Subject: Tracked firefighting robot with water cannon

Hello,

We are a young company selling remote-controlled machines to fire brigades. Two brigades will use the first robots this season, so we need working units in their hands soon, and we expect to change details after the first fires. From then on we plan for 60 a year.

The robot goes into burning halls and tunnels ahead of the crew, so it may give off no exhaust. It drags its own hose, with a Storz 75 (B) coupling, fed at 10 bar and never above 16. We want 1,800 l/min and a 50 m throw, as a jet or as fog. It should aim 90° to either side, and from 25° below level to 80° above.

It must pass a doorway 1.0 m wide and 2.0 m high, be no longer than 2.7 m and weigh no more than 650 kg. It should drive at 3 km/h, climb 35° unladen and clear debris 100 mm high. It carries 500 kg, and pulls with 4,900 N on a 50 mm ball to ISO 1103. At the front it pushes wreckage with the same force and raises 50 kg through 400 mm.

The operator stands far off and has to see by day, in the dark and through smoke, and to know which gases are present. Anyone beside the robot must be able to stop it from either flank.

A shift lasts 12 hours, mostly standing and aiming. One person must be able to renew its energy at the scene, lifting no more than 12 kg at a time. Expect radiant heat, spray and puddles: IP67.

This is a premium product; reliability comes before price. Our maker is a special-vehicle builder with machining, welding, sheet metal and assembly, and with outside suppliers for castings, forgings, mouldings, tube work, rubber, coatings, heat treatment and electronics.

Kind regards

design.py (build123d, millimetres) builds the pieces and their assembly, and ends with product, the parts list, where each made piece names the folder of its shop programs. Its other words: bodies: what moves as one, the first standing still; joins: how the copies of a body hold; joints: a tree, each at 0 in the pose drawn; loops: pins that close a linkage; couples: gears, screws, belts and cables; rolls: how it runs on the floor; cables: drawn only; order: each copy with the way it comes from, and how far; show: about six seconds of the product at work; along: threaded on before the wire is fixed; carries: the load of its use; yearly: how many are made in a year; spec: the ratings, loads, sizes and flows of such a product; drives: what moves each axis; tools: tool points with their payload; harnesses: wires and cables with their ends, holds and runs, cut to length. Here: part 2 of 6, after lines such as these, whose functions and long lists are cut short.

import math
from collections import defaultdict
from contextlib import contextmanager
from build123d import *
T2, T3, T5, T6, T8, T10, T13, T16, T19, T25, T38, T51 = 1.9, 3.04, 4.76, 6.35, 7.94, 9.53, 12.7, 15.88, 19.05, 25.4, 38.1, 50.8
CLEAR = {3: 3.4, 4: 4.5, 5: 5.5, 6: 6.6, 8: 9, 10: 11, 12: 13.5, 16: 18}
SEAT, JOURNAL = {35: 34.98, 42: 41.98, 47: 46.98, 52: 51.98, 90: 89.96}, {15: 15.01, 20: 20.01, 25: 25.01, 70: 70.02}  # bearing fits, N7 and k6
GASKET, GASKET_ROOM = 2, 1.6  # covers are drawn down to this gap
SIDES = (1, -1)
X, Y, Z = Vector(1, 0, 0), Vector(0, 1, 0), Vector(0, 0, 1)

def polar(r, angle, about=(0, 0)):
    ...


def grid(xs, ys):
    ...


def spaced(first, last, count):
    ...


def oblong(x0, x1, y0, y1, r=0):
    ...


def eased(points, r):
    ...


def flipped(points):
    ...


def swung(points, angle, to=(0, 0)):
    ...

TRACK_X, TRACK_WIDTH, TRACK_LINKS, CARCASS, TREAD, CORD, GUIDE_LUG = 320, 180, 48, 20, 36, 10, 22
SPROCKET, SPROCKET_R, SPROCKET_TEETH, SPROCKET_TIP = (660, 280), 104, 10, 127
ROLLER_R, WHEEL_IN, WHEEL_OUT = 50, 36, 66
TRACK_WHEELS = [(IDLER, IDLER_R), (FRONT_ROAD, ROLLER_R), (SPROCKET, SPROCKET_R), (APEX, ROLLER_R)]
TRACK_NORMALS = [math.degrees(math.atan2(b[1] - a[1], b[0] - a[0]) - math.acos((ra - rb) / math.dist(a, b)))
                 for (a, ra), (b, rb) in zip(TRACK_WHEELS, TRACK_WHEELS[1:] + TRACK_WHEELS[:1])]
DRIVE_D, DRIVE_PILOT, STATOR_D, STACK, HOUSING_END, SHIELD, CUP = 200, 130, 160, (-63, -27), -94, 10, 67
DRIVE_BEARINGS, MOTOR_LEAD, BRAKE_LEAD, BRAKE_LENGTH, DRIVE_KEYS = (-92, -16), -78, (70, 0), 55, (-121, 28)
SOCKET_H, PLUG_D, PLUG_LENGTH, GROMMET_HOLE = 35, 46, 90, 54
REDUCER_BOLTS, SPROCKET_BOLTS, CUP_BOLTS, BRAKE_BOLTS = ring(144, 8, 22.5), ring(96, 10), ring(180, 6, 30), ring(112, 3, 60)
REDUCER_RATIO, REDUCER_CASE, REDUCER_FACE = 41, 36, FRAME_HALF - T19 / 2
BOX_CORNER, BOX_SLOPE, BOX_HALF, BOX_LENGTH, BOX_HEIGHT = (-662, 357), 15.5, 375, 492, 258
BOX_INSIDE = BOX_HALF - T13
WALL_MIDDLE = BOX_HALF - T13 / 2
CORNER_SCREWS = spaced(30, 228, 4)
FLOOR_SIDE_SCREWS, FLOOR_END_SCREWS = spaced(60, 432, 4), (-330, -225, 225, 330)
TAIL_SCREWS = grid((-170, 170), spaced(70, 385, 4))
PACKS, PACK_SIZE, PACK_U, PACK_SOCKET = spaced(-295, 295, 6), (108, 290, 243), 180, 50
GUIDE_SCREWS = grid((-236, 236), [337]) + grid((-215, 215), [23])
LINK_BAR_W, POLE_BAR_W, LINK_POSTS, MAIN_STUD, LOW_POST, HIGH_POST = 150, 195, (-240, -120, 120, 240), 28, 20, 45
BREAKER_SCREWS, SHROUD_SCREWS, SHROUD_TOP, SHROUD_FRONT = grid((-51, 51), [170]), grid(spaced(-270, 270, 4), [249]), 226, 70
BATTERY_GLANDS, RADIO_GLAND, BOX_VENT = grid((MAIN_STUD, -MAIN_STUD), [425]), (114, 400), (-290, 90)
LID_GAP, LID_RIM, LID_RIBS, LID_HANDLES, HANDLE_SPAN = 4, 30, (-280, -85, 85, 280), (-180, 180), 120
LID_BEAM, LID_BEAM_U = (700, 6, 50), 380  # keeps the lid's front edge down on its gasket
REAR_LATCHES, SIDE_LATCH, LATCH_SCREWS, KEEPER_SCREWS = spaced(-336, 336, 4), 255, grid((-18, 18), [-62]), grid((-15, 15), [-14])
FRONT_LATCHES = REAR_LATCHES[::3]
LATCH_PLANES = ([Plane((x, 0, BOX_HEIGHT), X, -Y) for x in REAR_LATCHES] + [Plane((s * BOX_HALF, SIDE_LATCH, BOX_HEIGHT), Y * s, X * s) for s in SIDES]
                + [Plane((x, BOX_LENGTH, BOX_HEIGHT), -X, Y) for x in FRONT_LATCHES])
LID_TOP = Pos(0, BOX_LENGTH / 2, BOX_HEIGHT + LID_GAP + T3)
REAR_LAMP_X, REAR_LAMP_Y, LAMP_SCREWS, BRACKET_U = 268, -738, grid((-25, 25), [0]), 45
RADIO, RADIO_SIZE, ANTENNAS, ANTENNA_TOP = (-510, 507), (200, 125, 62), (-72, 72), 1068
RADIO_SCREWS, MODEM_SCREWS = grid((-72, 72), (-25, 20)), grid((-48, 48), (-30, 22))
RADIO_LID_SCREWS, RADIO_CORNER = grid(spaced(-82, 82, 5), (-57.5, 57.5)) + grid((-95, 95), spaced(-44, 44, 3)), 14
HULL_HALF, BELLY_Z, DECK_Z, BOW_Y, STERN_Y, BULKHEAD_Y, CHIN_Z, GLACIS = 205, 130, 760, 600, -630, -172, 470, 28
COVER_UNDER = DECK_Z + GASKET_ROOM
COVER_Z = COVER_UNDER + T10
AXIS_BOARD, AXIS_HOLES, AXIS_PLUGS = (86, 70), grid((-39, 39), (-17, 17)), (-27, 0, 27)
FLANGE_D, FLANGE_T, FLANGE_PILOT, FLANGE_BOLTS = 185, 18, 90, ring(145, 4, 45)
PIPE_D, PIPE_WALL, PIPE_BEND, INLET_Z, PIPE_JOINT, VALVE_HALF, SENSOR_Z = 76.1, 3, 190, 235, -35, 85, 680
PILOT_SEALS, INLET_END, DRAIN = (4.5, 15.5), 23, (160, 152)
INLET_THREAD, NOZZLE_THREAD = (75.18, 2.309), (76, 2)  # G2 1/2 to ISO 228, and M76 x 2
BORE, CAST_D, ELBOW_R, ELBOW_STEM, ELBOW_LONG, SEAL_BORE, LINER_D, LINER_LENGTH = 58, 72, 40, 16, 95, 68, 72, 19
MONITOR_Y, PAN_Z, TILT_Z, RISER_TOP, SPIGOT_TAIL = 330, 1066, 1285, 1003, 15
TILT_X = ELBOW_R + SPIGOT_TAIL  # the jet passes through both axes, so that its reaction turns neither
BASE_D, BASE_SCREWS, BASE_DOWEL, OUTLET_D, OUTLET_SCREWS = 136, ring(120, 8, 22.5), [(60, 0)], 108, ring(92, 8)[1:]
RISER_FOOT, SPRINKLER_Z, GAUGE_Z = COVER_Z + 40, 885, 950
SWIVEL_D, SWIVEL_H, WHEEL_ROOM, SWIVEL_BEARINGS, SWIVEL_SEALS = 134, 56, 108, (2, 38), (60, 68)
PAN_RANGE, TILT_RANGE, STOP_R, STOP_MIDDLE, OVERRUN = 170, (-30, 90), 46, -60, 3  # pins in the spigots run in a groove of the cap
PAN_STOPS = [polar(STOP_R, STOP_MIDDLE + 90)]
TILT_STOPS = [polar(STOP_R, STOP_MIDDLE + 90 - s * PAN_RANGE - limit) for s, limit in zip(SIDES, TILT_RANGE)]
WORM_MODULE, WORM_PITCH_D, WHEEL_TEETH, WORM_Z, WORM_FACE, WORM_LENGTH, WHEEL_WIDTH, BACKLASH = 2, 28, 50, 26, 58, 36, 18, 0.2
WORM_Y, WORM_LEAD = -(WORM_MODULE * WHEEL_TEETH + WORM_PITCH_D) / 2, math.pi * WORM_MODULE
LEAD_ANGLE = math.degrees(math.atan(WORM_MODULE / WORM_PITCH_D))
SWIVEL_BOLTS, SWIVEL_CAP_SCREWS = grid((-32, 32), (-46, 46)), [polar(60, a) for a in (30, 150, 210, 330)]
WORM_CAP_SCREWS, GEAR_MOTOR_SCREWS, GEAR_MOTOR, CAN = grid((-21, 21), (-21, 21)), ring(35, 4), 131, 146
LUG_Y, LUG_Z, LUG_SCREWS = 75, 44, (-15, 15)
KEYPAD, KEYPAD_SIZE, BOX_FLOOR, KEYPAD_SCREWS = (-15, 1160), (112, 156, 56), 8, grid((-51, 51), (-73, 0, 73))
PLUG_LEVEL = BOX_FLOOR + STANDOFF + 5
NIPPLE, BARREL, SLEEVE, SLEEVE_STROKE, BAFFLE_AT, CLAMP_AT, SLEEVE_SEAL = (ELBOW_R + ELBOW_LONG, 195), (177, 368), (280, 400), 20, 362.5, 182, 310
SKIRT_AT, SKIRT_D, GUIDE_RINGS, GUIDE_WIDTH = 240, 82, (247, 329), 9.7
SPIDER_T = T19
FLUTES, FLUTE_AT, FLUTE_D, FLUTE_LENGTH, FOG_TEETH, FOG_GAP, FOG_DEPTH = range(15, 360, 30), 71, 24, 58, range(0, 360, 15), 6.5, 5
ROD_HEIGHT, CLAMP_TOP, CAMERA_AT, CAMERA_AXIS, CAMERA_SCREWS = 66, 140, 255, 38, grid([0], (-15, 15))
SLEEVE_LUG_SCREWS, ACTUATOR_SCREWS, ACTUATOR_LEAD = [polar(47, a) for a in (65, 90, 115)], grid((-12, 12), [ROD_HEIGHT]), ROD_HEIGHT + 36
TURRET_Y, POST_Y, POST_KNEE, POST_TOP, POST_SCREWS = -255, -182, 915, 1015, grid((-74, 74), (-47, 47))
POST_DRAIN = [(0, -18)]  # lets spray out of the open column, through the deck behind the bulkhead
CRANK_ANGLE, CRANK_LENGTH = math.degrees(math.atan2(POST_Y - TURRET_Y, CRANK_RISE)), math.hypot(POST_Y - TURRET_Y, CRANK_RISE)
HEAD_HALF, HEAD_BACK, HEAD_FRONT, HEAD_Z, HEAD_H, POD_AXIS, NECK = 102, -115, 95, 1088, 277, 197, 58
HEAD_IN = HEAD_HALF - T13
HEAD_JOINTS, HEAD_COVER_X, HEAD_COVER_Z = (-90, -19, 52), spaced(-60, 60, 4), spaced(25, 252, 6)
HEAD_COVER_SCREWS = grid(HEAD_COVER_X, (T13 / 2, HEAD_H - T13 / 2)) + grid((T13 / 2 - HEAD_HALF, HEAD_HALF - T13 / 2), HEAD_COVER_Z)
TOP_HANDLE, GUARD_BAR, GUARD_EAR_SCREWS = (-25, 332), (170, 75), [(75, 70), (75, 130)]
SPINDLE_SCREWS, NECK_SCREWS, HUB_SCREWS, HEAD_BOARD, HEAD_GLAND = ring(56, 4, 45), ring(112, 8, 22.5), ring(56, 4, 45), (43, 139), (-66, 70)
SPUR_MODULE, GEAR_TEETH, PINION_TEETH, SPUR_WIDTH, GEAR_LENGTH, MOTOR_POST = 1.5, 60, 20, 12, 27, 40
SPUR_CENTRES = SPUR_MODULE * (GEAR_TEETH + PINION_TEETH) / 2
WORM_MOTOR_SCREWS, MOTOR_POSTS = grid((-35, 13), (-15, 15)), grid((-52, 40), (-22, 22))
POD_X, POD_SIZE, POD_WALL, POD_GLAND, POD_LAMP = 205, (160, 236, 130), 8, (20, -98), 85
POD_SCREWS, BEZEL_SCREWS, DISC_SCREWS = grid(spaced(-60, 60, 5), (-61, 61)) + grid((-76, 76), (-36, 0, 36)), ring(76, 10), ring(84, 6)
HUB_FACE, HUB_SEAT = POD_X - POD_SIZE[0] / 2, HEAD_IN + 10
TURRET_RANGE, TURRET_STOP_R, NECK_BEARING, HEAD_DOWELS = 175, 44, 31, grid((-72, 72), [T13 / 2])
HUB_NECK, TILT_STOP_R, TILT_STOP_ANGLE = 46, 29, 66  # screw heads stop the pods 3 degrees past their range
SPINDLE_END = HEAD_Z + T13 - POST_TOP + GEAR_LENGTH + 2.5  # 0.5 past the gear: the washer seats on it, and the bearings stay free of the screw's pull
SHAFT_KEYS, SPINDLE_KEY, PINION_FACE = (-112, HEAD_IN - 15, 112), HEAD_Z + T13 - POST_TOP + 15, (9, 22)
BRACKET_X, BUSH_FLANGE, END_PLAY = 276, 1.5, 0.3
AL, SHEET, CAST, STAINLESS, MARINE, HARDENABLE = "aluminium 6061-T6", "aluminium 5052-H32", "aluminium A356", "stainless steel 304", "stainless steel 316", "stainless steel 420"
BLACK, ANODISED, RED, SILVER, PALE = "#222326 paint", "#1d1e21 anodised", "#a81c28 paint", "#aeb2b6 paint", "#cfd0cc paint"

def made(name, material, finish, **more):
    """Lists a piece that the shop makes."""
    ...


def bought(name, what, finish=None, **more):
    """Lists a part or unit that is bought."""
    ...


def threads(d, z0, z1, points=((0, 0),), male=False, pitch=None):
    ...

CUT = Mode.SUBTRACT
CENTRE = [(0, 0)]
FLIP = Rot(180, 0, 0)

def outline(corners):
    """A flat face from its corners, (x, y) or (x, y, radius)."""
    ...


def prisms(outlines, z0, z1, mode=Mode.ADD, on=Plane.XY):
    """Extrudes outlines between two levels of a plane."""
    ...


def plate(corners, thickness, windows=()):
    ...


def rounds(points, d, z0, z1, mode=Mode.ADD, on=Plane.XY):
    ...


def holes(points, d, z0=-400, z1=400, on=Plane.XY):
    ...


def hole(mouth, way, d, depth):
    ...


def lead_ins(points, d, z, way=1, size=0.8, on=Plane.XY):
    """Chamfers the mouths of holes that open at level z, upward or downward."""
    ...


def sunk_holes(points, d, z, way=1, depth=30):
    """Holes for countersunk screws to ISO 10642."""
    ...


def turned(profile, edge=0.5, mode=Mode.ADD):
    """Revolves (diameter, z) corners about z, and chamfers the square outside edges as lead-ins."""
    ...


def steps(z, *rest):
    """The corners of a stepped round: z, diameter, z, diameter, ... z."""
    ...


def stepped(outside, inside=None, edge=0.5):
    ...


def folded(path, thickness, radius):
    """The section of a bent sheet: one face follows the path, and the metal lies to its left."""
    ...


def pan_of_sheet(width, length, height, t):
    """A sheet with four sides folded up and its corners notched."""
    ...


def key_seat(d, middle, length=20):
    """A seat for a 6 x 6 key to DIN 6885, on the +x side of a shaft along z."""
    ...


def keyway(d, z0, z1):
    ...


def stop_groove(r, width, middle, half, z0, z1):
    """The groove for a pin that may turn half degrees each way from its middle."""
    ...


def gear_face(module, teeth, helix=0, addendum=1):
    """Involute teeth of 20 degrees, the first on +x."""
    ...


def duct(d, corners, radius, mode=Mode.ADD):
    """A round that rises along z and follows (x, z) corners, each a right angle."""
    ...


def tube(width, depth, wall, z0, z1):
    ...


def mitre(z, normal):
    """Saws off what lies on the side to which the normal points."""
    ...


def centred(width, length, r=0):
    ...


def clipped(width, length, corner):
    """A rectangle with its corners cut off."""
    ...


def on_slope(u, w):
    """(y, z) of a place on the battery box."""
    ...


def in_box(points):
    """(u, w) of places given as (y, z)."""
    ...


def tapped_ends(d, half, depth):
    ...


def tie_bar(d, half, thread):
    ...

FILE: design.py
@made("Sprocket", "alloy steel 42CrMo4", "blackened steel")
def make_sprocket():
    root = SPROCKET_R / math.cos(math.radians(180 / SPROCKET_TEETH - 9))
    tooth = [(*polar(root, -9), 8), (*polar(SPROCKET_TIP, -3), 4), (*polar(SPROCKET_TIP, 3), 4), (*polar(root, 9), 8)]
    with BuildPart() as part:
        plate([corner for k in range(SPROCKET_TEETH) for corner in swung(tooth, 360 * k / SPROCKET_TEETH)], T19)
        holes(CENTRE, 60)
        holes(SPROCKET_BOLTS, CLEAR[10])
    return part.part


def track_runs():
    """Each wheel's wrap and the straight after it: centre, radius, first normal, angle, and both lengths along the steel cords."""
    for k, (centre, r) in enumerate(TRACK_WHEELS):
        (onward, r_next), wrap = TRACK_WHEELS[(k + 1) % 4], (TRACK_NORMALS[k] - TRACK_NORMALS[k - 1]) % 360
        yield centre, r, TRACK_NORMALS[k - 1], wrap, math.radians(wrap) * (r + CORD), math.sqrt(math.dist(centre, onward) ** 2 - (r - r_next) ** 2)


@bought("Rubber track", "endless rubber track belt 180 x 72 x 48 with steel cores, heat resistant", "black rubber", material="rubber", grams=38000)
def make_rubber_track():
    runs = list(track_runs())
    length = sum(run[4] + run[5] for run in runs)
    first = sum(run[4] + run[5] for run in runs[:2]) + runs[2][4] / 2

    def spot(along, out):
        along %= length
        for centre, r, normal, wrap, arc, straight in runs:
            if along <= arc + straight:
                angle = normal + wrap * min(along / arc, 1)
                return polar(max(along - arc, 0), angle + 90, polar(r + out, angle, centre))
            along -= arc + straight

    def loop(out):
        arcs = [[polar(r + out, normal + wrap * f, centre) for f in (0, 0.5, 1)] for centre, r, normal, wrap, *_ in runs]
        return Face(Wire([e for k, arc in enumerate(arcs) for e in (Edge.make_line(arcs[k - 1][2], arc[0]), Edge.make_three_point_arc(*arc))]))

    def each_link(shape, shift):
        return [[spot(first + (k + shift) * length / TRACK_LINKS + along, out) for along, out in shape] for k in range(TRACK_LINKS)]

    with BuildPart() as part:
        extrude(loop(CARCASS), TRACK_WIDTH / 2, both=True)
        extrude(loop(0), TRACK_WIDTH / 2, both=True, mode=CUT)
        prisms(each_link([(-22, -8), (-22, 30), (22, 30), (22, -8)], 0), -13, 13, CUT)
        for s in SIDES:
            prisms(each_link([(-23, 14), (-15, TREAD), (15, TREAD), (23, 14)], 0.5 + s / 8), s * 15, s * (TRACK_WIDTH / 2 - 2))
            prisms(each_link([(-14, 5), (-7, -GUIDE_LUG), (7, -GUIDE_LUG), (14, 5)], 0.5), s * 15, s * (WHEEL_IN - 3))
    return part.part


# ---------------------------------------------------------------- Track drive

@made("Motor housing", AL, ANODISED)
def make_motor_housing():
    fins = [size for z in spaced(-58, -18, 5) for size in (z, DRIVE_D - 6, z + 5, DRIVE_D)]
    with BuildPart() as part:
        stepped((HOUSING_END, DRIVE_D, *fins, 0, DRIVE_PILOT - 0.15, 5), (HOUSING_END, STATOR_D, STACK[1], 156, DRIVE_BEARINGS[1], SEAT[47], DRIVE_BEARINGS[1] + 12, 40, 5))
        holes(REDUCER_BOLTS, 8, DRIVE_BEARINGS[1], 0)
        holes(CUP_BOLTS, 8, HOUSING_END, HOUSING_END + 20)
        hole((DRIVE_D / 2, 0, MOTOR_LEAD), -X, 25, 30)
    return part.part


@made("End shield", AL, ANODISED)
def make_end_shield():
    seat = DRIVE_BEARINGS[0] - HOUSING_END
    with BuildPart() as part:
        stepped((-SHIELD, DRIVE_D, 0, STATOR_D - 0.04, 3, 62, seat + 12), (-SHIELD, 40, seat - END_PLAY, SEAT[47], seat + 12))
        holes(CUP_BOLTS, CLEAR[8])
        holes(BRAKE_BOLTS, 6)
        holes([BRAKE_LEAD], 12)
    return part.part


@made("Brake cup", AL, ANODISED)
def make_brake_cup():
    with BuildPart() as part:
        turned([(0, -CUP), *steps(-CUP, DRIVE_D, 0), *steps(0, 162, 4 - CUP), (0, 4 - CUP)])
        holes(CUP_BOLTS, CLEAR[8])
    return part.part


@made("Rotor shaft", "alloy steel 42CrMo4", "blackened steel")
def make_rotor_shaft():
    rear, front = DRIVE_BEARINGS
    with BuildPart() as part:
        stepped((-135, 19, rear - 1, JOURNAL[25], rear + 12, 31, STACK[0], 49.96, STACK[1], 55, STACK[1] + 4, 31, front, JOURNAL[25], 9, 19, 42))
        for z in DRIVE_KEYS:
            key_seat(19, z)
    return part.part


TRACTION_MOTOR = "frameless brushless motor 160 x 36, 48 V, 10 N m, 25 N m and 4 kW peak, 3400 rpm, Hall sensors as encoder, thermistor"
REDUCER = "cycloidal reducer 41:1, 412 N m, 1029 N m peak, with output bearings and lip seal"
BRAKE = "spring-applied brake 16 N m, 24 V 30 W, bore 19, 128 x 55, flange"


@bought("Drive stator", TRACTION_MOTOR, "copper", grams=3900)
def make_drive_stator():
    with BuildPart() as part:
        stepped((STACK[0] - 9, 148, STACK[0], STATOR_D - 0.04, STACK[1], 148, STACK[1] + 9), (STACK[0] - 9, 101, STACK[1] + 9))
        prisms([oblong(52, 62, -16, 16)], MOTOR_LEAD - 9, STACK[0])
    return part.part


@bought("Drive rotor", TRACTION_MOTOR, "steel", grams=1500)
def make_drive_rotor():
    with BuildPart() as part:
        stepped((STACK[0], 99, STACK[1]), (STACK[0], 50, STACK[1]))
    return part.part


@bought("Reducer case", REDUCER, "blackened steel", grams=2200)
def make_reducer_case():
    with BuildPart() as part:
        stepped((-5, DRIVE_PILOT - 0.04, 0, 159, REDUCER_CASE), (-5, 110, 0, 124.2, REDUCER_CASE))
        holes(REDUCER_BOLTS, CLEAR[8])
    return part.part


@bought("Reducer output", REDUCER, "steel", grams=4300, threads=threads(10, REDUCER_FACE, REDUCER_FACE - 20, SPROCKET_BOLTS))
def make_reducer_output():
    with BuildPart() as part:
        stepped((0.1, 124, REDUCER_FACE, 59.8, REDUCER_FACE + 8))
        holes(CENTRE, 40.2, 0, 32)
        holes(SPROCKET_BOLTS, 10, REDUCER_FACE - 20)
    return part.part


@bought("Reducer input", REDUCER, "steel", grams=230)
def make_reducer_input():
    with BuildPart() as part:
        stepped((1, 40, 31.8), (1, 19.02, 31.8))
        keyway(19, 0, 32)
    return part.part


@bought("Brake body", BRAKE, "zinc steel", grams=3300)
def make_brake_body():
    with BuildPart() as part:
        stepped((0, 128, BRAKE_LENGTH), (0, 40, 6, 98, 15.2, 40, BRAKE_LENGTH))
        prisms([swung(centred(14, 20), 0, BRAKE_LEAD)], 35, 52)  # terminal block
        holes(BRAKE_BOLTS, CLEAR[6])
    return part.part


@bought("Brake disc", BRAKE, "steel", grams=250)
def make_brake_disc():
    with BuildPart() as part:
        stepped((6.1, 95, 15.1, 34, 28), (6.1, 19.02, 28))
        keyway(19, 0, 30)
    return part.part


@bought("Motor socket", "M40 hybrid motor socket, 3 x 70 A and 8 signal pins, IP67, M25 x 1.5 stud", "chrome", grams=190,
        threads=threads(25, 0, -10, male=True, pitch=1.5) + threads(40, SOCKET_H, SOCKET_H - 16, male=True, pitch=1.5))
def make_motor_socket():
    with BuildPart() as part:
        stepped((-10, 25, 0, 32, 6, 40, SOCKET_H))
        holes(CENTRE, 21, -10, 15)
    return part.part


@bought("Motor plug", "M40 hybrid motor plug, 3 x 70 A and 8 signal pins, IP67", "chrome", grams=380, threads=threads(40, 0, -16, pitch=1.5))
def make_motor_plug():
    with BuildPart() as part:
        stepped((-16, PLUG_D, PLUG_LENGTH - 25, 36, PLUG_LENGTH), edge=1)
        holes(CENTRE, 40, -16, 0)
    return part.part


@bought("Plug grommet", "sealing grommet 46 x 54 x 5, EPDM, IP67", "black rubber", material="rubber EPDM")
def make_plug_grommet():
    with BuildPart() as part:
        stepped((-3, 60, 0, GROMMET_HOLE, T5, 60, T5 + 3), (-3, PLUG_D - 1.4, T5 + 3))
    return part.part


# ---------------------------------------------------------------- Battery box

def latch_holes(places):
    return [p for at in places for p in swung(LATCH_SCREWS, 0, (at, BOX_HEIGHT))]


def box_side(hand):
    pockets = [oblong(378, 455, 92, 228, 10), oblong(285, 350, 180, 228, 10), oblong(160, 225, 180, 228, 10), oblong(42, 132, 180, 228, 10),
               oblong(385, 437, 24, 74, 10), oblong(38, 84, 24, 105, 10)]
    with BuildPart() as part:
        plate(oblong(T13, BOX_LENGTH - T13, 0, BOX_HEIGHT), T13)
        prisms(pockets + [eased([(318, 160), (195, 160), (138, 24), (178, 24), (235, 128), (318, 134)], 10)] * (hand < 0), T13 - 6, T13, CUT)
        holes(latch_holes([SIDE_LATCH]), 4)
        for w in CORNER_SCREWS:
            hole((T13, w, T13 / 2), X, 6, 18)
            hole((BOX_LENGTH - T13, w, T13 / 2), -X, 6, 18)
        for u in FLOOR_SIDE_SCREWS:
            hole((u, 0, T13 / 2), Y, 6, 17)
        if hand > 0:
            holes(in_box(swung(RADIO_SCREWS, 0, RADIO)), CLEAR[6])
            prisms([swung(oblong(-14, 60, -14, 14, 13), 0, *in_box([RADIO]))], 0, T13, CUT)  # for the radio's cable
        else:
            mirror(about=Plane.XY, mode=Mode.REPLACE)
    return part.part


@made("Right box side", AL, RED)
def make_right_box_side():
    return box_side(1)


@made("Left box side", AL, RED)
def make_left_box_side():
    return box_side(-1)


def box_end():
    plate(oblong(-BOX_HALF, BOX_HALF, 0, BOX_HEIGHT), T13)
    holes(grid((-WALL_MIDDLE, WALL_MIDDLE), CORNER_SCREWS), CLEAR[6])
    for x in FLOOR_END_SCREWS:
        hole((x, 0, T13 / 2), Y, 6, 17)


@made("Box rear", AL, RED)
def make_box_rear():
    chevrons = [eased(p, 9) for p in ([(22, 215), (22, 155), (192, 22), (192, 82)], [(92, 178), (162, 178), (235, 121), (235, 66)],
                                      [(135, 228), (205, 228), (305, 150), (235, 150)], [(228, 228), (305, 228), (305, 168)], [(325, 165), (352, 165), (352, 26), (325, 26)])]
    with BuildPart() as part:
        box_end()
        prisms(chevrons + [flipped(p) for p in chevrons], T13 - 6, T13, CUT)
        holes(latch_holes(REAR_LATCHES), 4)
    return part.part


@made("Box front", AL, RED)
def make_box_front():
    with BuildPart() as part:
        box_end()
        holes(grid(LINK_POSTS, (LINK_BAR_W, POLE_BAR_W)), 6)
        prisms([oblong(s * 318, s * 352, 26, 165, 9) for s in SIDES], 0, 6, CUT)
        holes([BOX_VENT], 12)
        holes(latch_holes(FRONT_LATCHES) + SHROUD_SCREWS + BREAKER_SCREWS, 4)
    return part.part


@made("Box floor", SHEET, BLACK)
def make_box_floor():
    with BuildPart() as part:
        prisms([oblong(-BOX_HALF, BOX_HALF, 0, BOX_LENGTH, 2)], -T10, 0)
        holes(grid((-WALL_MIDDLE, WALL_MIDDLE), FLOOR_SIDE_SCREWS) + grid(FLOOR_END_SCREWS, (T13 / 2, BOX_LENGTH - T13 / 2)), CLEAR[6])
        holes(GUIDE_SCREWS + [p for s in SIDES for p in swung(LAMP_SCREWS, 0, (s * REAR_LAMP_X, BRACKET_U))], 6)
        holes([*BATTERY_GLANDS, RADIO_GLAND], 40)
        holes(TAIL_SCREWS, CLEAR[8])
        lead_ins(TAIL_SCREWS, CLEAR[8], 0, size=5)  # the heads lie below the packs
    return part.part


@made("Pack guide", "HDPE", "black plastic")
def make_pack_guide():  # taller than the room over the packs, so that no jolt unseats them
    with BuildPart() as part:
        plate(oblong(1 - BOX_INSIDE, BOX_INSIDE - 1, 14, 346, 3), T25, [swung(centred(PACK_SIZE[0] + 1, PACK_SIZE[1] + 1, 8), 0, (x, PACK_U)) for x in PACKS])
        chamfer([edge for wire in part.faces().sort_by(Axis.Z)[-1].inner_wires() for edge in wire.edges()], 3)
        holes(GUIDE_SCREWS, 7)
    return part.part


def bus_bar(main_hole):
    with BuildPart() as part:
        plate(oblong(MAIN_STUD - 12, PACKS[-1] + 12, -11, 11), T6)
        holes([(MAIN_STUD, 0)], main_hole)
        holes(grid(PACKS[3:], [0]), 6)
        holes(grid(LINK_POSTS[2:], [0]), 7)
    return part.part


@made("Link bar", "copper", "tin")
def make_link_bar():  # the breaker joins the two of them, and so the two banks of packs in series
    return bus_bar(CLEAR[8])


@made("Pole bar", "copper", "tin")
def make_pole_bar():
    return bus_bar(8)


@made("Bar shroud", "PC V0", "clear")
def make_bar_shroud():  # keeps hands, tools and spray off the bars while packs are changed
    path = [(BOX_HEIGHT - 1, 0), (SHROUD_TOP, 0), (SHROUD_TOP, SHROUD_FRONT), (LINK_BAR_W - 25, SHROUD_FRONT)]
    with BuildPart() as part:
        prisms([folded(path[::-1], 3, 5)], -PACKS[-1] - 45, PACKS[-1] + 45, on=Plane.YZ)
        prisms([oblong(-20, 20, 16, 36, 3)], -SHROUD_TOP - 4, 1 - SHROUD_TOP, CUT, Plane.XZ)  # for the breaker's lever
        holes(SHROUD_SCREWS, 5)
    return part.part


@made("Box lid", SHEET, BLACK)
def make_box_lid():
    with BuildPart() as part:
        pan_of_sheet(2 * (BOX_HALF + 1.5 + T3), BOX_LENGTH + 2 * (1.5 + T3), LID_RIM, T3)
        holes(grid(LID_HANDLES, (-HANDLE_SPAN / 2, HANDLE_SPAN / 2)), CLEAR[6])
        for plane in LATCH_PLANES:
            holes(KEEPER_SCREWS, 3, 0, 6, Plane((LID_TOP * FLIP).inverse() * plane.location))
    return part.part


@made("Lid rib", AL, BLACK)
def make_lid_rib():
    with BuildPart() as part:
        plate(centred(15, 380), 8)
    return part.part


@made("Lid beam", AL, BLACK)
def make_lid_beam():
    with BuildPart() as part:
        plate(centred(*LID_BEAM[:2]), LID_BEAM[2])
    return part.part


@made("Lid gasket", "foam", "black rubber")
def make_lid_gasket():
    with BuildPart() as part:
        plate(centred(2 * BOX_HALF - 6, BOX_LENGTH - 6, 2), 6, [centred(2 * BOX_INSIDE, BOX_LENGTH - 2 * T13, 2)])
    return part.part


@made("Pack pad", "foam", "black rubber")
def make_pack_pad():  # presses the packs into their guide
    with BuildPart() as part:
        plate(centred(680, 20), 25)
    return part.part


LAMP_KNEE = on_slope(-8, -T10)


@made("Rear lamp bracket", SHEET, BLACK)
def make_rear_lamp_bracket():
    with BuildPart() as part:
        prisms([folded([on_slope(BRACKET_U + 15, -T10), LAMP_KNEE, (REAR_LAMP_Y - 22, LAMP_KNEE[1])], T5, 8)], -36, 36, on=Plane.YZ)
        for x, _ in LAMP_SCREWS:
            hole((x, *on_slope(BRACKET_U, -T10)), (0, *polar(1, BOX_SLOPE - 90)), CLEAR[6], T5)
            hole((x, REAR_LAMP_Y, LAMP_KNEE[1]), -Z, CLEAR[6], T5)
    return part.part


def case(width, height, depth, lid_screws, corner=0):
    """A box milled from solid, with tapped holes round its rim."""
    plate(clipped(width, height, corner) if corner else centred(width, height, 6), depth)
    prisms([centred(width - 20, height - 20, 9)], BOX_FLOOR, depth, CUT)
    holes(lid_screws, 4, depth - 13, depth)


def cover_gasket(width, height, land, screw_places, corner=0):
    with BuildPart() as part:
        plate(clipped(width, height, corner) if corner else centred(width, height, 6), GASKET, [centred(width - 2 * land, height - 2 * land, 9)])
        holes(screw_places, CLEAR[4])
    return part.part


@made("Radio gasket", "silicone", "black rubber")
def make_radio_gasket():
    return cover_gasket(*RADIO_SIZE[:2], 10, RADIO_LID_SCREWS, RADIO_CORNER)


@made("Radio housing", AL, "#e0303a paint")
def make_radio_housing():
    with BuildPart() as part:
        case(*RADIO_SIZE, RADIO_LID_SCREWS, RADIO_CORNER)
        holes(RADIO_SCREWS, 6)
        holes(MODEM_SCREWS, 4)
        holes(CENTRE, 36)
        for x in ANTENNAS:
            hole((x, RADIO_SIZE[1] / 2, 36), -Y, 16, 10)
    return part.part


@made("Radio lid", SHEET, BLACK)
def make_radio_lid():
    with BuildPart() as part:
        plate(clipped(*RADIO_SIZE[:2], RADIO_CORNER), T5)
        holes(RADIO_LID_SCREWS, CLEAR[4])
    return part.part


# ---------------------------------------------------------------- Waterway

PIPE_BORE = PIPE_D - 2 * PIPE_WALL
PIPE_START, PIPE_TOP = STERN_Y + T10 + FLANGE_T + 10, COVER_UNDER - FLANGE_T - 10
VALVE_Y = PIPE_JOINT - 2 - VALVE_HALF
PIPE_LENGTH, BEND_RUN, BEND_RISE = VALVE_Y - VALVE_HALF - PIPE_START, MONITOR_Y - PIPE_JOINT - 2, PIPE_TOP - INLET_Z
WELD_NECK = [(PIPE_BORE, -FLANGE_T - 10), (PIPE_D, -FLANGE_T - 10), (88, -FLANGE_T)]
G_QUARTER, G_PITCH = 13.16, 1.337


def male_end(d, z):
    """The corners of a threaded end that stops at z, with its relief."""
    return [*steps(z - 21, d - 4, z - 15), (d, z - 15), (d, z - 1.5), (d - 3, z), (BORE, z)]


def female_end(d, z):
    """The corners of the socket for that end, from its gasket's seat to its mouth."""
    return steps(z + GASKET_ROOM, 77, z - 4, d, z - 18)


def grooved(bore, places):
    """The sizes of a pilot in a bore, with grooves for O-rings of 3."""
    return [bore - 0.15, *[size for z in places for size in (z - 2, bore - 4.8, z + 2, bore - 0.15)]]


@made("Inlet flange", MARINE, "stainless steel", threads=threads(INLET_THREAD[0], T10 + INLET_END, T10 + INLET_END - 15, male=True, pitch=INLET_THREAD[1]))
def make_inlet_flange():  # its nipple passes the stern plate, so that the coupling seals outside the hull
    end = T10 + INLET_END
    with BuildPart() as part:
        turned([*WELD_NECK, *steps(-FLANGE_T, FLANGE_D, 0, FLANGE_PILOT, end - 21), *male_end(INLET_THREAD[0], end), (BORE, 0)])
        holes(FLANGE_BOLTS, 16)
    return part.part


@made("Deck flange", MARINE, "stainless steel")
def make_deck_flange():  # its pilot seals in the riser's bore, whatever the cover's thickness
    end = T10 + 21
    with BuildPart() as part:
        turned([*WELD_NECK, *steps(-FLANGE_T, FLANGE_D, 0, *grooved(FLANGE_PILOT, [T10 + z for z in PILOT_SEALS]), end), (PIPE_BORE, end)])
        holes(FLANGE_BOLTS, 16)
    return part.part


def pipe(d, bore, length):
    with BuildPart() as part:
        stepped((0, d, length), (0, bore, length), edge=0)
    return part.part


@made("Feed pipe", MARINE, "stainless steel")
def make_feed_pipe():
    return pipe(PIPE_D, PIPE_BORE, PIPE_LENGTH)


@made("Feed bend", MARINE, "stainless steel")
def make_feed_bend():
    corners = [(0, 0), (0, BEND_RUN), (BEND_RISE, BEND_RUN)]
    with BuildPart() as part:
        duct(PIPE_D, corners, PIPE_BEND)
        duct(PIPE_BORE, corners, PIPE_BEND, CUT)
        hole((SENSOR_Z - INLET_Z, 0, BEND_RUN), -Z, 22, PIPE_D)
    return part.part


@made("Sensor socket", MARINE, "stainless steel")
def make_sensor_socket():
    with BuildPart() as part:
        stepped((-16, 21.8, 0), (-16, G_QUARTER, 0))
    return part.part


@made("Thread gasket", "rubber EPDM", "black rubber")
def make_thread_gasket():
    return pipe(77, BORE + 1, GASKET)


@made("Riser flange", AL, BLACK)
def make_riser_flange():  # DN65 PN16
    top = RISER_FOOT - COVER_Z
    with BuildPart() as part:
        turned([*steps(0, FLANGE_D, FLANGE_T, 110, top), (BORE, top), (70, 22), *steps(22, FLANGE_PILOT, 0)], edge=1)
        holes(FLANGE_BOLTS, CLEAR[16])
        hole((0, 0, sum(PILOT_SEALS) / 2), Y, 5, FLANGE_D)  # what passes the upper ring weeps out here, and not into the hull
    return part.part


RISER_H = RISER_TOP - RISER_FOOT


@made("Riser", AL, BLACK)
def make_riser():
    with BuildPart() as part:
        turned([(110, 0), (110, 102), *steps(115, 84, RISER_H - 12, BASE_D, RISER_H), *steps(RISER_H, SEAL_BORE, RISER_H - 10.5, BORE, 0)])
        holes(BASE_SCREWS, CLEAR[6], RISER_H - 12)
        holes(swung(BASE_DOWEL, 90), 6, RISER_H - 12)
        holes([(0, SPRINKLER_Z - RISER_FOOT)], G_QUARTER, on=Plane.YZ)
        holes([(0, GAUGE_Z - RISER_FOOT)], G_QUARTER, -60, 0, Plane.YZ)
    return part.part


def spigot(face, flange, stops):
    """A swivel's hollow shaft, in one piece with its flange and the pilot under it."""
    low, high = SWIVEL_BEARINGS
    turned([(BORE, face - 10), *steps(face - 10, *grooved(SEAL_BORE, [face - 5]), face), *flange,
            *steps(-7, 76, low, JOURNAL[70], high + 10, 67, high + 12.65, JOURNAL[70], 53, *grooved(SEAL_BORE, SWIVEL_SEALS), 74), (BORE, 74)], edge=0.3)
    key_seat(70, WORM_Z - 1)
    holes(stops, 5.98, -SPIGOT_TAIL, 0)


@made("Pan spigot", AL, "anodised aluminium")
def make_pan_spigot():
    face = RISER_TOP - PAN_Z
    with BuildPart() as part:
        spigot(face, [*steps(face, BASE_D, face + 12, 104, face + 15), *steps(-26, 84, -SPIGOT_TAIL, 104, -7)], PAN_STOPS)
        holes(BASE_SCREWS, 6, face, face + 12)
        holes(BASE_DOWEL, 6.1, face, face + 12)
    return part.part


@made("Tilt spigot", AL, "anodised aluminium")
def make_tilt_spigot():
    with BuildPart() as part:
        spigot(-SPIGOT_TAIL, steps(-SPIGOT_TAIL, OUTLET_D, -7), TILT_STOPS)
        sunk_holes(swung(OUTLET_SCREWS, 180), 6, -7)
    return part.part


@made("Swivel housing", AL, SILVER)
def make_swivel_housing():
    with BuildPart() as part:
        rounds(CENTRE, SWIVEL_D, 0, SWIVEL_H)
        prisms([oblong(-WORM_FACE, WORM_FACE, WORM_Y - 26, 0, 2), oblong(-34, 34, 0, LUG_Y, 4)], 0, SWIVEL_H)
        fillet([e for e in part.edges().filter_by(Axis.Z) if abs(math.hypot(e.center().X, e.center().Y) - SWIVEL_D / 2) < 0.01 and abs(e.center().Y) > 1], 10)
        holes(CENTRE, WHEEL_ROOM, 0, SWIVEL_BEARINGS[1] - 1)
        holes(CENTRE, SEAT[90], 0, SWIVEL_BEARINGS[1] + 10)
        holes(CENTRE, 84)
        holes([(WORM_Y, WORM_Z)], SEAT[35], on=Plane.YZ)
        lead_ins(CENTRE, WHEEL_ROOM, 0, -1)
        lead_ins(CENTRE, SEAT[90], SWIVEL_BEARINGS[1] - 1, -1)
        hole((0, 0, SWIVEL_H - 5), X, 3, SWIVEL_D)  # weep hole between the water seals and the sealed bearing
        holes(SWIVEL_BOLTS, 8, SWIVEL_H - 16, SWIVEL_H)
        holes(SWIVEL_CAP_SCREWS, 6, 0, 16)
        for s in SIDES:
            lead_ins([(WORM_Y, WORM_Z)], SEAT[35], s * WORM_FACE, s, on=Plane.YZ)
            holes(swung(WORM_CAP_SCREWS, 0, (WORM_Y, WORM_Z)), 4, s * (WORM_FACE - 14), s * WORM_FACE, Plane.YZ)
        for x in LUG_SCREWS:
            hole((x, LUG_Y, LUG_Z), -Y, 6, 17)
    return part.part


@made("Swivel cap", AL, SILVER)
def make_swivel_cap():
    seat = SWIVEL_BEARINGS[0]
    with BuildPart() as part:
        stepped((-6, SWIVEL_D, 0, WHEEL_ROOM - 0.15, seat + 8), (-6, 77, -1, 84, seat - 0.1, SEAT[90], seat + 8))
        holes(SWIVEL_CAP_SCREWS, CLEAR[6])
        stop_groove(STOP_R, 6.4, STOP_MIDDLE, PAN_RANGE + OVERRUN, -6, -2.5)
    return part.part


@bought("Worm wheel", "throated worm wheel, module 2, 50 teeth, for a single-start worm of 28, CuSn12, supplied bored and keyed", "bronze", material="phosphor bronze")
def make_worm_wheel():  # in line contact it bears 250 MPa at 66 N m
    low, high = SWIVEL_BEARINGS[0] + 10 - WORM_Z, SWIVEL_BEARINGS[1] - WORM_Z
    twist = math.degrees(WHEEL_WIDTH * math.tan(math.radians(LEAD_ANGLE)) / (WORM_MODULE * WHEEL_TEETH / 2))
    section = Pos(0, 0, -WHEEL_WIDTH / 2) * Rot(0, 0, -twist / 2) * gear_face(WORM_MODULE, WHEEL_TEETH, LEAD_ANGLE, 1.5)
    with BuildPart() as part:
        add(Solid.extrude_linear_with_rotation(section, (0, 0, -WHEEL_WIDTH / 2), (0, 0, WHEEL_WIDTH), twist))
        Torus(-WORM_Y, WORM_PITCH_D / 2 - WORM_MODULE, rotation=(0, 0, 180 / WHEEL_TEETH), mode=CUT)
        rounds(CENTRE, 79, low, high)
        holes(CENTRE, 70.1)
        keyway(70, low, high)
    return part.part


WORM_ROOT = WORM_PITCH_D - 2.5 * WORM_MODULE
WORM_GAP = WORM_LEAD / 2 - 2.5 * WORM_MODULE * math.tan(math.radians(20))


@made("Worm", HARDENABLE, "stainless steel")
def make_worm():  # single start, right-handed, self-locking, hardened
    shoulder, flank = WORM_FACE - 9, 5 * math.tan(math.radians(20))
    gap = Plane.XZ * outline([(WORM_ROOT / 2, -WORM_GAP / 2), (WORM_ROOT / 2 + 5, -WORM_GAP / 2 - flank), (WORM_ROOT / 2 + 5, WORM_GAP / 2 + flank), (WORM_ROOT / 2, WORM_GAP / 2)])
    turn = Solid.sweep(gap, Wire([Edge.make_helix(WORM_LEAD, WORM_LEAD, WORM_PITCH_D / 2)]), is_frenet=True)
    with BuildPart() as part:
        stepped((-100, JOURNAL[15], -shoulder, 20, -WORM_LENGTH / 2, WORM_PITCH_D + 2 * WORM_MODULE, WORM_LENGTH / 2, 20, shoulder, JOURNAL[15], WORM_FACE + 2))
        for k in range(-4, 4):
            add(Pos(0, 0, k * WORM_LEAD) * turn, mode=CUT)
        prisms([centred(6.1, 20)], WORM_FACE - 8, WORM_FACE + 2, CUT)
    return part.part


def worm_plate(bore):
    """A square cap, centred by the worm bearing that stands into it."""
    plate(centred(52, 52, 4), T10)
    holes(CENTRE, 35.1, 0, 2.1)
    holes(CENTRE, bore)
    holes(WORM_CAP_SCREWS, CLEAR[4])


@made("Worm cap", AL, SILVER)
def make_worm_cap():
    with BuildPart() as part:
        worm_plate(26)
    return part.part


@made("Motor adapter", AL, ANODISED)
def make_motor_adapter():
    with BuildPart() as part:
        worm_plate(25.1)
        holes(GEAR_MOTOR_SCREWS, CLEAR[3])
        holes(GEAR_MOTOR_SCREWS, 6.5, 0, 5.5)
    return part.part


@made("Motor can", AL, ANODISED)
def make_motor_can():
    with BuildPart() as part:
        plate(centred(52, 52, 4), 6)
        rounds(CENTRE, 50, 0, CAN)
        chamfer(part.edges().sort_by(Axis.Z)[-1], 2)
        holes(CENTRE, 44, 0, CAN - 6)
        holes(CENTRE, 16)
        holes(WORM_CAP_SCREWS, CLEAR[4])
    return part.part


@made("Override knob", AL, ANODISED)
def make_override_knob():
    with BuildPart() as part:
        turned([(28, 0), (28, 20), (48, 28), (72, 28, 2), (72, 38, 2), (0, 38), (0, 29), (15.05, 29), (15.05, 0)])
        hole((0, 0, 10), X, 5, 20)
    return part.part


def drafted(corners, middle, rim, on=Plane.XY):
    """A flange on z = 0 that is thickest on the parting plane, y = 0."""
    far = 2 * max(y for _, y, *_ in corners)
    wedge = Solid.extrude(Plane.YZ.offset(-far) * outline([(-far, 0), (far, 0), (far, 2 * rim - middle), (0, middle), (-far, 2 * rim - middle)]), X * 2 * far)
    add(on * (wedge & Solid.extrude(Plane.XY.offset(-far) * outline(corners), Z * 2 * far)))


LOOP_FACE, LOOP_RISE, LOOP_LEG = TILT_X + SWIVEL_H, TILT_Z - PAN_Z - SWIVEL_H, ELBOW_STEM + ELBOW_R
LOOP_ENDS = (Plane.XY, Plane((LOOP_FACE, 0, LOOP_RISE), -Z, X))
LOOP_FLANGE = [(45.5, 0), (44, 59, 14), (-44, 59, 14), (-45.5, 0), (-44, -59, 14), (44, -59, 14)]
OUTLET_FLANGE = centred(OUTLET_D, OUTLET_D, OUTLET_D / 2)


def loop_path(inset):
    return [(0, inset), (0, LOOP_LEG), (LOOP_FACE + LOOP_LEG, LOOP_LEG), (LOOP_FACE + LOOP_LEG, LOOP_RISE), (LOOP_FACE + inset, LOOP_RISE)]


def loop_body():
    """The outside of the waterway between the two swivels."""
    duct(CAST_D, loop_path(10), ELBOW_R)
    hub = Solid.revolve(Plane.XZ * outline([(0, 8), (43, 8), (42, 22, 4), (28, 34), (0, 34)]), 360, Axis.Z)
    for face in LOOP_ENDS:
        drafted(LOOP_FLANGE, 13, 11, face)
        add(face * hub)


@made("Waterway loop", CAST, SILVER)
def make_waterway_loop():  # one casting, faced and bored last, so that the two axes are square
    with BuildPart() as part:
        loop_body()
        duct(BORE, loop_path(0), ELBOW_R, CUT)
        for face in LOOP_ENDS:
            holes(CENTRE, LINER_D, 0, LINER_LENGTH + 0.5, face)
            holes(SWIVEL_BOLTS, CLEAR[8], 0, 14, face)
            holes(SWIVEL_BOLTS, 15, 9, 14, face)
    return part.part


@made("Seal liner", MARINE, "stainless steel")
def make_seal_liner():  # the swivel's rings run in it, and its collar centres the casting
    with BuildPart() as part:
        stepped((-2.5, 83.95, 0, LINER_D - 0.06, LINER_LENGTH), (-2.5, SEAL_BORE, LINER_LENGTH), edge=0.6)
    return part.part


def outlet_path(beyond):
    return [(0, -beyond), (0, ELBOW_R), (ELBOW_R + ELBOW_LONG + beyond, ELBOW_R)]


def outlet_body():
    drafted(OUTLET_FLANGE, 22, 20)
    duct(CAST_D, outlet_path(0), ELBOW_R)


@made("Outlet elbow", CAST, SILVER)
def make_outlet_elbow():
    with BuildPart() as part:
        outlet_body()
        duct(BORE, outlet_path(1), ELBOW_R, CUT)
        holes(CENTRE, SEAL_BORE, 0, 10.5)
        lead_ins(CENTRE, SEAL_BORE, 0, -1)
        holes(OUTLET_SCREWS, 6, 0, 16)
    return part.part


KEYPAD_MOUNTS = [(x - KEYPAD[0], PAN_Z + LUG_Z - KEYPAD[1]) for x in LUG_SCREWS]
KEYPAD_GLANDS = {"pan": (AXIS_PLUGS[0], -1, 16), "tilt": (AXIS_PLUGS[1], -1, 16), "uplink": (AXIS_PLUGS[2], -1, 20), "sleeve": (AXIS_PLUGS[0], 1, 12), "camera": (AXIS_PLUGS[1], 1, 12)}


@made("Keypad box", AL, BLACK)
def make_keypad_box():
    with BuildPart() as part:
        case(*KEYPAD_SIZE, KEYPAD_SCREWS)
        holes(KEYPAD_MOUNTS, CLEAR[6])
        holes(AXIS_HOLES, 3)
        for x, s, d in KEYPAD_GLANDS.values():
            hole((x, s * KEYPAD_SIZE[1] / 2, PLUG_LEVEL), Y * -s, d, 10)
    return part.part


@made("Keypad gasket", "silicone", "black rubber")
def make_keypad_gasket():
    return cover_gasket(*KEYPAD_SIZE[:2], 10, KEYPAD_SCREWS)


@made("Keypad lid", SHEET, BLACK)
def make_keypad_lid():
    with BuildPart() as part:
        plate(centred(*KEYPAD_SIZE[:2], 6), T5, [centred(24, 12, 5)])
        holes(KEYPAD_SCREWS, CLEAR[4])
    return part.part

# ---------------------------------------------------------------- Nozzle

@made("Outlet nipple", AL, SILVER, threads=threads(NOZZLE_THREAD[0], NIPPLE[1], NIPPLE[1] - 15, male=True, pitch=NOZZLE_THREAD[1]))
def make_outlet_nipple():  # its socket centres it on the elbow for welding
    start, end = NIPPLE
    with BuildPart() as part:
        turned([*steps(start - 6, 80, end - 21), *male_end(NOZZLE_THREAD[0], end), (BORE, start), *steps(start, CAST_D + 0.6, start - 6)])
    return part.part


SPIDER_AT = NIPPLE[1] + GASKET_ROOM
STEM_HALF = (BAFFLE_AT - SPIDER_AT - SPIDER_T) / 2


@made("Nozzle barrel", AL, ANODISED, threads=threads(NOZZLE_THREAD[0], BARREL[0], NIPPLE[1] - 4, pitch=NOZZLE_THREAD[1]))
def make_nozzle_barrel():
    start, end = BARREL
    rear, front = [(z - 5, 73, z + 5, 75.6) for z in GUIDE_RINGS]
    with BuildPart() as part:
        turned([*steps(start, 90, 215, 75.6, *rear, SLEEVE_SEAL - 2, 71.2, SLEEVE_SEAL + 2, 75.6, *front, end), (68, end), (BORE, end - 6),
                (BORE, SPIDER_AT + SPIDER_T), *steps(SPIDER_AT + SPIDER_T, 68, SPIDER_AT), *female_end(NOZZLE_THREAD[0], NIPPLE[1])], edge=0.3)
    return part.part


@made("Baffle spider", AL, ANODISED)
def make_baffle_spider():  # its vanes straighten the stream and carry the baffle's pull, 5.8 kN at 16 bar
    with BuildPart() as part:
        rounds(CENTRE, 67.6, 0, SPIDER_T)
        with BuildSketch() as windows:
            Circle(BORE / 2)
            Circle(9, mode=CUT)
            with PolarLocations(18, 3):
                Rectangle(26, 6, mode=CUT)
            fillet(windows.vertices(), 4.5)
        extrude(amount=SPIDER_T, mode=CUT)
        holes(CENTRE, CLEAR[8])
    return part.part


@made("Baffle stem", MARINE, "stainless steel")
def make_baffle_stem():
    with BuildPart() as part:
        rounds(CENTRE, 16, -STEM_HALF, STEM_HALF)
        tapped_ends(8, STEM_HALF, 22)
    return part.part


@made("Baffle", AL, ANODISED)
def make_baffle():
    with BuildPart() as part:
        turned([(18, 0), (70, 11), (70, 16), (CLEAR[8], 16), (CLEAR[8], 0)])
    return part.part


@made("Nozzle sleeve", AL, ANODISED)
def make_nozzle_sleeve():
    start, end = SLEEVE
    with BuildPart() as part:
        turned([*steps(SKIRT_AT, SKIRT_D, start, 104, start + 28), (116, start + 34), (116, end - 58), (126, end - 48), (126, end - 10), (118, end), (96, end), (96, end - 32), (76, end - 45), (76, SKIRT_AT)])
        holes([polar(FLUTE_AT, a) for a in FLUTES], FLUTE_D, end - FLUTE_LENGTH, end)
        prisms([swung(oblong(40, 70, -FOG_GAP / 2, FOG_GAP / 2), a) for a in FOG_TEETH], end - FOG_DEPTH, end, CUT)
        holes(SLEEVE_LUG_SCREWS, 5, start, start + 15)
    return part.part


@made("Sleeve lug", AL, ANODISED)
def make_sleeve_lug():
    with BuildPart() as part:
        plate([(-30, 24), (30, 24), (30, 50, 6), (10, ROD_HEIGHT + 10, 6), (-10, ROD_HEIGHT + 10, 6), (-30, 50, 6)], T10)
        holes(CENTRE, SKIRT_D + 1)
        holes([*SLEEVE_LUG_SCREWS, (0, ROD_HEIGHT)], CLEAR[5])
    return part.part


@made("Nozzle clamp", AL, ANODISED)
def make_nozzle_clamp():
    half = [(18, -72, 3), (18, -53, 8), (55, -30, 45), (55, 30, 45), (24, 52, 8), (24, CLAMP_TOP, 2)]
    with BuildPart() as part:
        plate(half + flipped(half), T19, [oblong(-4, 4, -80, 0)])
        holes(CENTRE, 90)
        holes(ACTUATOR_SCREWS, CLEAR[5])
        holes([(0, ACTUATOR_LEAD)], 14)
        holes([(-62, T19 / 2)], CLEAR[6], 0, 20, Plane.YZ)
        holes([(-62, T19 / 2)], 6, -20, 0, Plane.YZ)
        for s in SIDES:
            hole((s * 14, CLAMP_TOP, T19 / 2), -Y, 5, 16)
    return part.part


@made("Camera shelf", SHEET, BLACK)
def make_camera_shelf():
    back = CLAMP_AT - CAMERA_AT
    with BuildPart() as part:
        plate(oblong(-24, 24, back, 28, 5), T8)
        holes(CAMERA_SCREWS + grid((-14, 14), [back + T19 / 2]), CLEAR[5])
    return part.part


# ---------------------------------------------------------------- Camera turret

@made("Post foot", SHEET, BLACK)
def make_post_foot():
    with BuildPart() as part:
        plate(centred(176, 122, 10), T10)
        holes(POST_SCREWS + POST_DRAIN, CLEAR[8])
    return part.part


POST_H = POST_KNEE - T5 - DECK_Z - T10


@made("Post column", AL, BLACK)
def make_post_column():
    with BuildPart() as part:
        tube(120, 80, 5, 0, POST_H)
        prisms([oblong(-22, 22, 45, 110, 9)], -50, 50, CUT, Plane.XZ)
    return part.part


@made("Post knee", SHEET, BLACK)
def make_post_knee():
    with BuildPart() as part:
        plate(centred(126, 86, 3), T5, [centred(70, 40, 10)])
    return part.part


@made("Post crank", AL, BLACK)
def make_post_crank():
    level = Vector(0, *polar(1, 90 - CRANK_ANGLE))
    with BuildPart() as part:
        tube(120, 60, 5, -40, CRANK_LENGTH + 40)
        mitre(0, -level)
        mitre(CRANK_LENGTH, level)
        prisms([oblong(-20, 20, z - 7, z + 7, 7) for z in (44, 72)], -50, 50, CUT, Plane.XZ)
    return part.part


@made("Post head", SHEET, BLACK)
def make_post_head():
    with BuildPart() as part:
        plate(centred(130, 96, 10), T10)
        holes(SPINDLE_SCREWS, 8)
    return part.part


@made("Turret spindle", "stainless steel 303", "stainless steel")
def make_turret_spindle():
    with BuildPart() as part:
        stepped((0, 96, 11, 30, NECK_BEARING, JOURNAL[25], SPINDLE_END))
        holes([(TURRET_STOP_R, 0)], 3.98)
        holes(SPINDLE_SCREWS, CLEAR[8])
        holes(CENTRE, 8, SPINDLE_END - 24)
        key_seat(25, SPINDLE_KEY)
    return part.part


@made("Turret neck", AL, ANODISED)
def make_turret_neck():
    seat = POST_TOP + NECK_BEARING + 12 - HEAD_Z
    with BuildPart() as part:
        stepped((-NECK, 100, -6, 124, 0, 41.96, 2.5), (-NECK, 74, 7 - NECK, SEAT[47], seat, 38, 2.5))
        holes(NECK_SCREWS, CLEAR[5])
        stop_groove(TURRET_STOP_R, 4.6, 0, TURRET_RANGE + 0.5, -NECK, 4.5 - NECK)
    return part.part


def plate_seat(at):
    """A 6005 seat in a plate's inner face."""
    holes([at], 42)
    holes([at], SEAT[47], T13 - 10, T13)
    lead_ins([at], SEAT[47], T13)


def gear_seat(at, angle):
    """That seat, with the tapped holes for the motor's posts."""
    plate_seat(at)
    holes(swung(swung(MOTOR_POSTS, 0, (0, -SPUR_CENTRES)), angle, at), 4)


def head_plate():
    plate(oblong(-HEAD_IN, HEAD_IN, HEAD_BACK, HEAD_FRONT), T13)
    for s in SIDES:
        holes(grid(HEAD_JOINTS, [T13 / 2]), 6, s * (HEAD_IN - 18), s * HEAD_IN, Plane.YZ)
    for x in HEAD_COVER_X:
        hole((x, HEAD_BACK, T13 / 2), Y, 4, 12)
        hole((x, HEAD_FRONT, T13 / 2), -Y, 4, 12)


@made("Turret floor", AL, BLACK)
def make_turret_floor():
    with BuildPart() as part:
        head_plate()
        gear_seat((0, 0), 90)
        holes(NECK_SCREWS, 5)
        for s in SIDES:
            holes(HEAD_DOWELS, 3.98, s * (HEAD_IN - 10), s * HEAD_IN, Plane.YZ)
        holes([HEAD_GLAND], 20)
    return part.part


@made("Turret roof", AL, BLACK)
def make_turret_roof():
    with BuildPart() as part:
        head_plate()
    return part.part


def tilt_stops(hand):
    return [polar(TILT_STOP_R, s * TILT_STOP_ANGLE - hand * 90, (0, POD_AXIS)) for s in SIDES]


def turret_cheek(hand):
    """A side of the turret, seen from within."""
    facing = flipped if hand > 0 else list
    y, z = TOP_HANDLE
    with BuildPart() as part:
        plate(facing([(HEAD_BACK, 0), (HEAD_FRONT, 0), (HEAD_FRONT, HEAD_H), (y + 45, HEAD_H, 10), (y + 13, z + 16, 14), (y - 13, z + 16, 14), (y - 45, HEAD_H, 10), (HEAD_BACK, HEAD_H)]), T13)
        holes(facing(grid(HEAD_JOINTS, (T13 / 2, HEAD_H - T13 / 2))), CLEAR[6])
        holes(facing([TOP_HANDLE]), CLEAR[8])
        prisms([facing(oblong(HEAD_BACK + 20, 50, 24, 104, 10))], 0, 3, CUT)
        holes(HEAD_DOWELS, 4.02, 4.5, T13)
        holes(facing(GUARD_EAR_SCREWS) + tilt_stops(hand), 6)
        for z in HEAD_COVER_Z:
            hole((-hand * HEAD_BACK, z, T13 / 2), X * -hand, 4, 12)
            hole((-hand * HEAD_FRONT, z, T13 / 2), X * hand, 4, 12)
        if hand > 0:
            gear_seat((0, POD_AXIS), 90)
        else:
            plate_seat((0, POD_AXIS))
            holes(swung(AXIS_HOLES, 0, HEAD_BOARD), 3)
    return part.part


@made("Right turret cheek", AL, BLACK)
def make_right_turret_cheek():
    return turret_cheek(1)


@made("Left turret cheek", AL, BLACK)
def make_left_turret_cheek():
    return turret_cheek(-1)


@made("Turret cover", SHEET, BLACK)
def make_turret_cover():
    with BuildPart() as part:
        plate(oblong(-HEAD_HALF, HEAD_HALF, 0, HEAD_H, 3), T5)
        holes(HEAD_COVER_SCREWS, CLEAR[4])
    return part.part


@made("Turret gasket", "silicone", "black rubber")
def make_turret_gasket():
    return cover_gasket(2 * HEAD_HALF, HEAD_H, T13, swung(HEAD_COVER_SCREWS, 0, (0, -HEAD_H / 2)))


@made("Turret handle", AL, ANODISED)
def make_turret_handle():
    return tie_bar(22, HEAD_IN, 8)


@made("Guard ear", SHEET, BLACK)
def make_guard_ear():
    with BuildPart() as part:
        plate([(62, 55, 8), (GUARD_BAR[0] + 16, 58, 12), (GUARD_BAR[0] + 16, 86, 12), (88, 146, 8), (62, 146, 8)], T5, [eased([(95, 74), (150, 76), (95, 115)], 5)])
        holes(GUARD_EAR_SCREWS, CLEAR[6])
        holes([GUARD_BAR], CLEAR[8])
    return part.part


@made("Guard bar", AL, ANODISED)
def make_guard_bar():
    return tie_bar(22, HEAD_HALF, 8)


@made("Turret gear", "steel C45", "blackened steel")
def make_turret_gear():
    with BuildPart() as part:
        stepped((0, 34, 2, 44, GEAR_LENGTH - SPUR_WIDTH), edge=0)
        extrude(Pos(0, 0, GEAR_LENGTH - SPUR_WIDTH) * gear_face(SPUR_MODULE, GEAR_TEETH), SPUR_WIDTH, dir=Z)
        holes(CENTRE, 25.05)
        keyway(25, 0, GEAR_LENGTH)
        hole((0, 0, 8), Y, 5, 25)
    return part.part


@made("Turret pinion", "steel C45", "blackened steel")
def make_turret_pinion():
    with BuildPart() as part:
        rounds(CENTRE, 22, 0, PINION_FACE[0])
        extrude(Pos(0, 0, PINION_FACE[0]) * gear_face(SPUR_MODULE, PINION_TEETH), PINION_FACE[1] - PINION_FACE[0], dir=Z)
        holes(CENTRE, 8)
        hole((0, 0, 4.5), X, 5, 15)
    return part.part


@made("Turret motor plate", SHEET, "aluminium")
def make_turret_motor_plate():
    with BuildPart() as part:
        plate(oblong(-59, 47, -28, 28, 5), T3)
        holes(CENTRE, 14)
        holes(WORM_MOTOR_SCREWS + MOTOR_POSTS, CLEAR[4])
    return part.part


@made("Tilt shaft", STAINLESS, "stainless steel")
def make_tilt_shaft():  # hollow, with a window for the pods' wires
    half = HUB_FACE + POD_WALL
    with BuildPart() as part:
        stepped((-half, JOURNAL[25], half), (-half, 15, half), edge=0.3)
        for z in SHAFT_KEYS:
            key_seat(25, z)
        prisms([centred(12, 60, 6)], 0, 15, CUT, Plane.YZ)
    return part.part


@made("Pod hub", AL, ANODISED)
def make_pod_hub():
    length = HUB_FACE - HUB_SEAT
    with BuildPart() as part:
        stepped((0, 35, 5, HUB_NECK, 15, 72, length), (0, 25.05, length))
        keyway(25, 0, length)
        holes(HUB_SCREWS, 6)
        for s in SIDES:
            hole((0, 0, 10), Y * s, 5, 25)
    return part.part


def pod(hand):
    """A length of rectangular tube; its inner wall is bolted to the hub through the opening in its outer wall."""
    width, length, height = POD_SIZE
    with BuildPart() as part:
        prisms([centred(width, height)], -length / 2, length / 2, on=Plane.XZ)
        prisms([centred(width - 2 * POD_WALL, height - 2 * POD_WALL)], -length / 2, length / 2, CUT, Plane.XZ)
        holes(CENTRE, 25.1, 0, -hand * width, Plane.YZ)
        holes(HUB_SCREWS, CLEAR[6], 0, -hand * width, Plane.YZ)
        holes(CENTRE, 70, 0, hand * width, Plane.YZ)
        holes(DISC_SCREWS, 4, 0, hand * width, Plane.YZ)
        holes([(hand * POD_GLAND[0], POD_GLAND[1])], 12, 0)
        for s in SIDES:
            holes(POD_SCREWS, 4, s * (length / 2 - 12), s * length / 2, Plane.XZ)
    return part.part


@made("Right pod", AL, BLACK)
def make_right_pod():
    return pod(1)


@made("Left pod", AL, BLACK)
def make_left_pod():
    return pod(-1)


def pod_cover():
    plate(centred(POD_SIZE[0], POD_SIZE[2], 3), T5)
    holes(POD_SCREWS, CLEAR[4])


@made("Pod gasket", "silicone", "black rubber")
def make_pod_gasket():
    return cover_gasket(*POD_SIZE[::2], 10, POD_SCREWS)


@made("Pod back", SHEET, BLACK)
def make_pod_back():
    with BuildPart() as part:
        pod_cover()
    return part.part


@made("Pod front", SHEET, BLACK)
def make_pod_front():
    with BuildPart() as part:
        pod_cover()
        holes(CENTRE, 60.5)
        holes(BEZEL_SCREWS, CLEAR[4])
    return part.part


@made("Lens bezel", SHEET, BLACK)
def make_lens_bezel():
    with BuildPart() as part:
        stepped((0, 92, T8), (0, 60.5, T8), edge=0)
        holes(BEZEL_SCREWS, CLEAR[4])
    return part.part


@made("Pod lamp bracket", SHEET, BLACK)
def make_pod_lamp_bracket():
    wall = POD_SIZE[0] / 2
    with BuildPart() as part:
        prisms([folded([(wall + T5, 0), (wall + T5, POD_LAMP), (-42, POD_LAMP)], T5, 8)], -50, 50, on=Plane.XZ)
        rounds(CENTRE, 100, wall, wall + T5, on=Plane.YZ)
        holes(DISC_SCREWS, CLEAR[4], on=Plane.YZ)
        holes(LAMP_SCREWS, CLEAR[6])
    return part.part
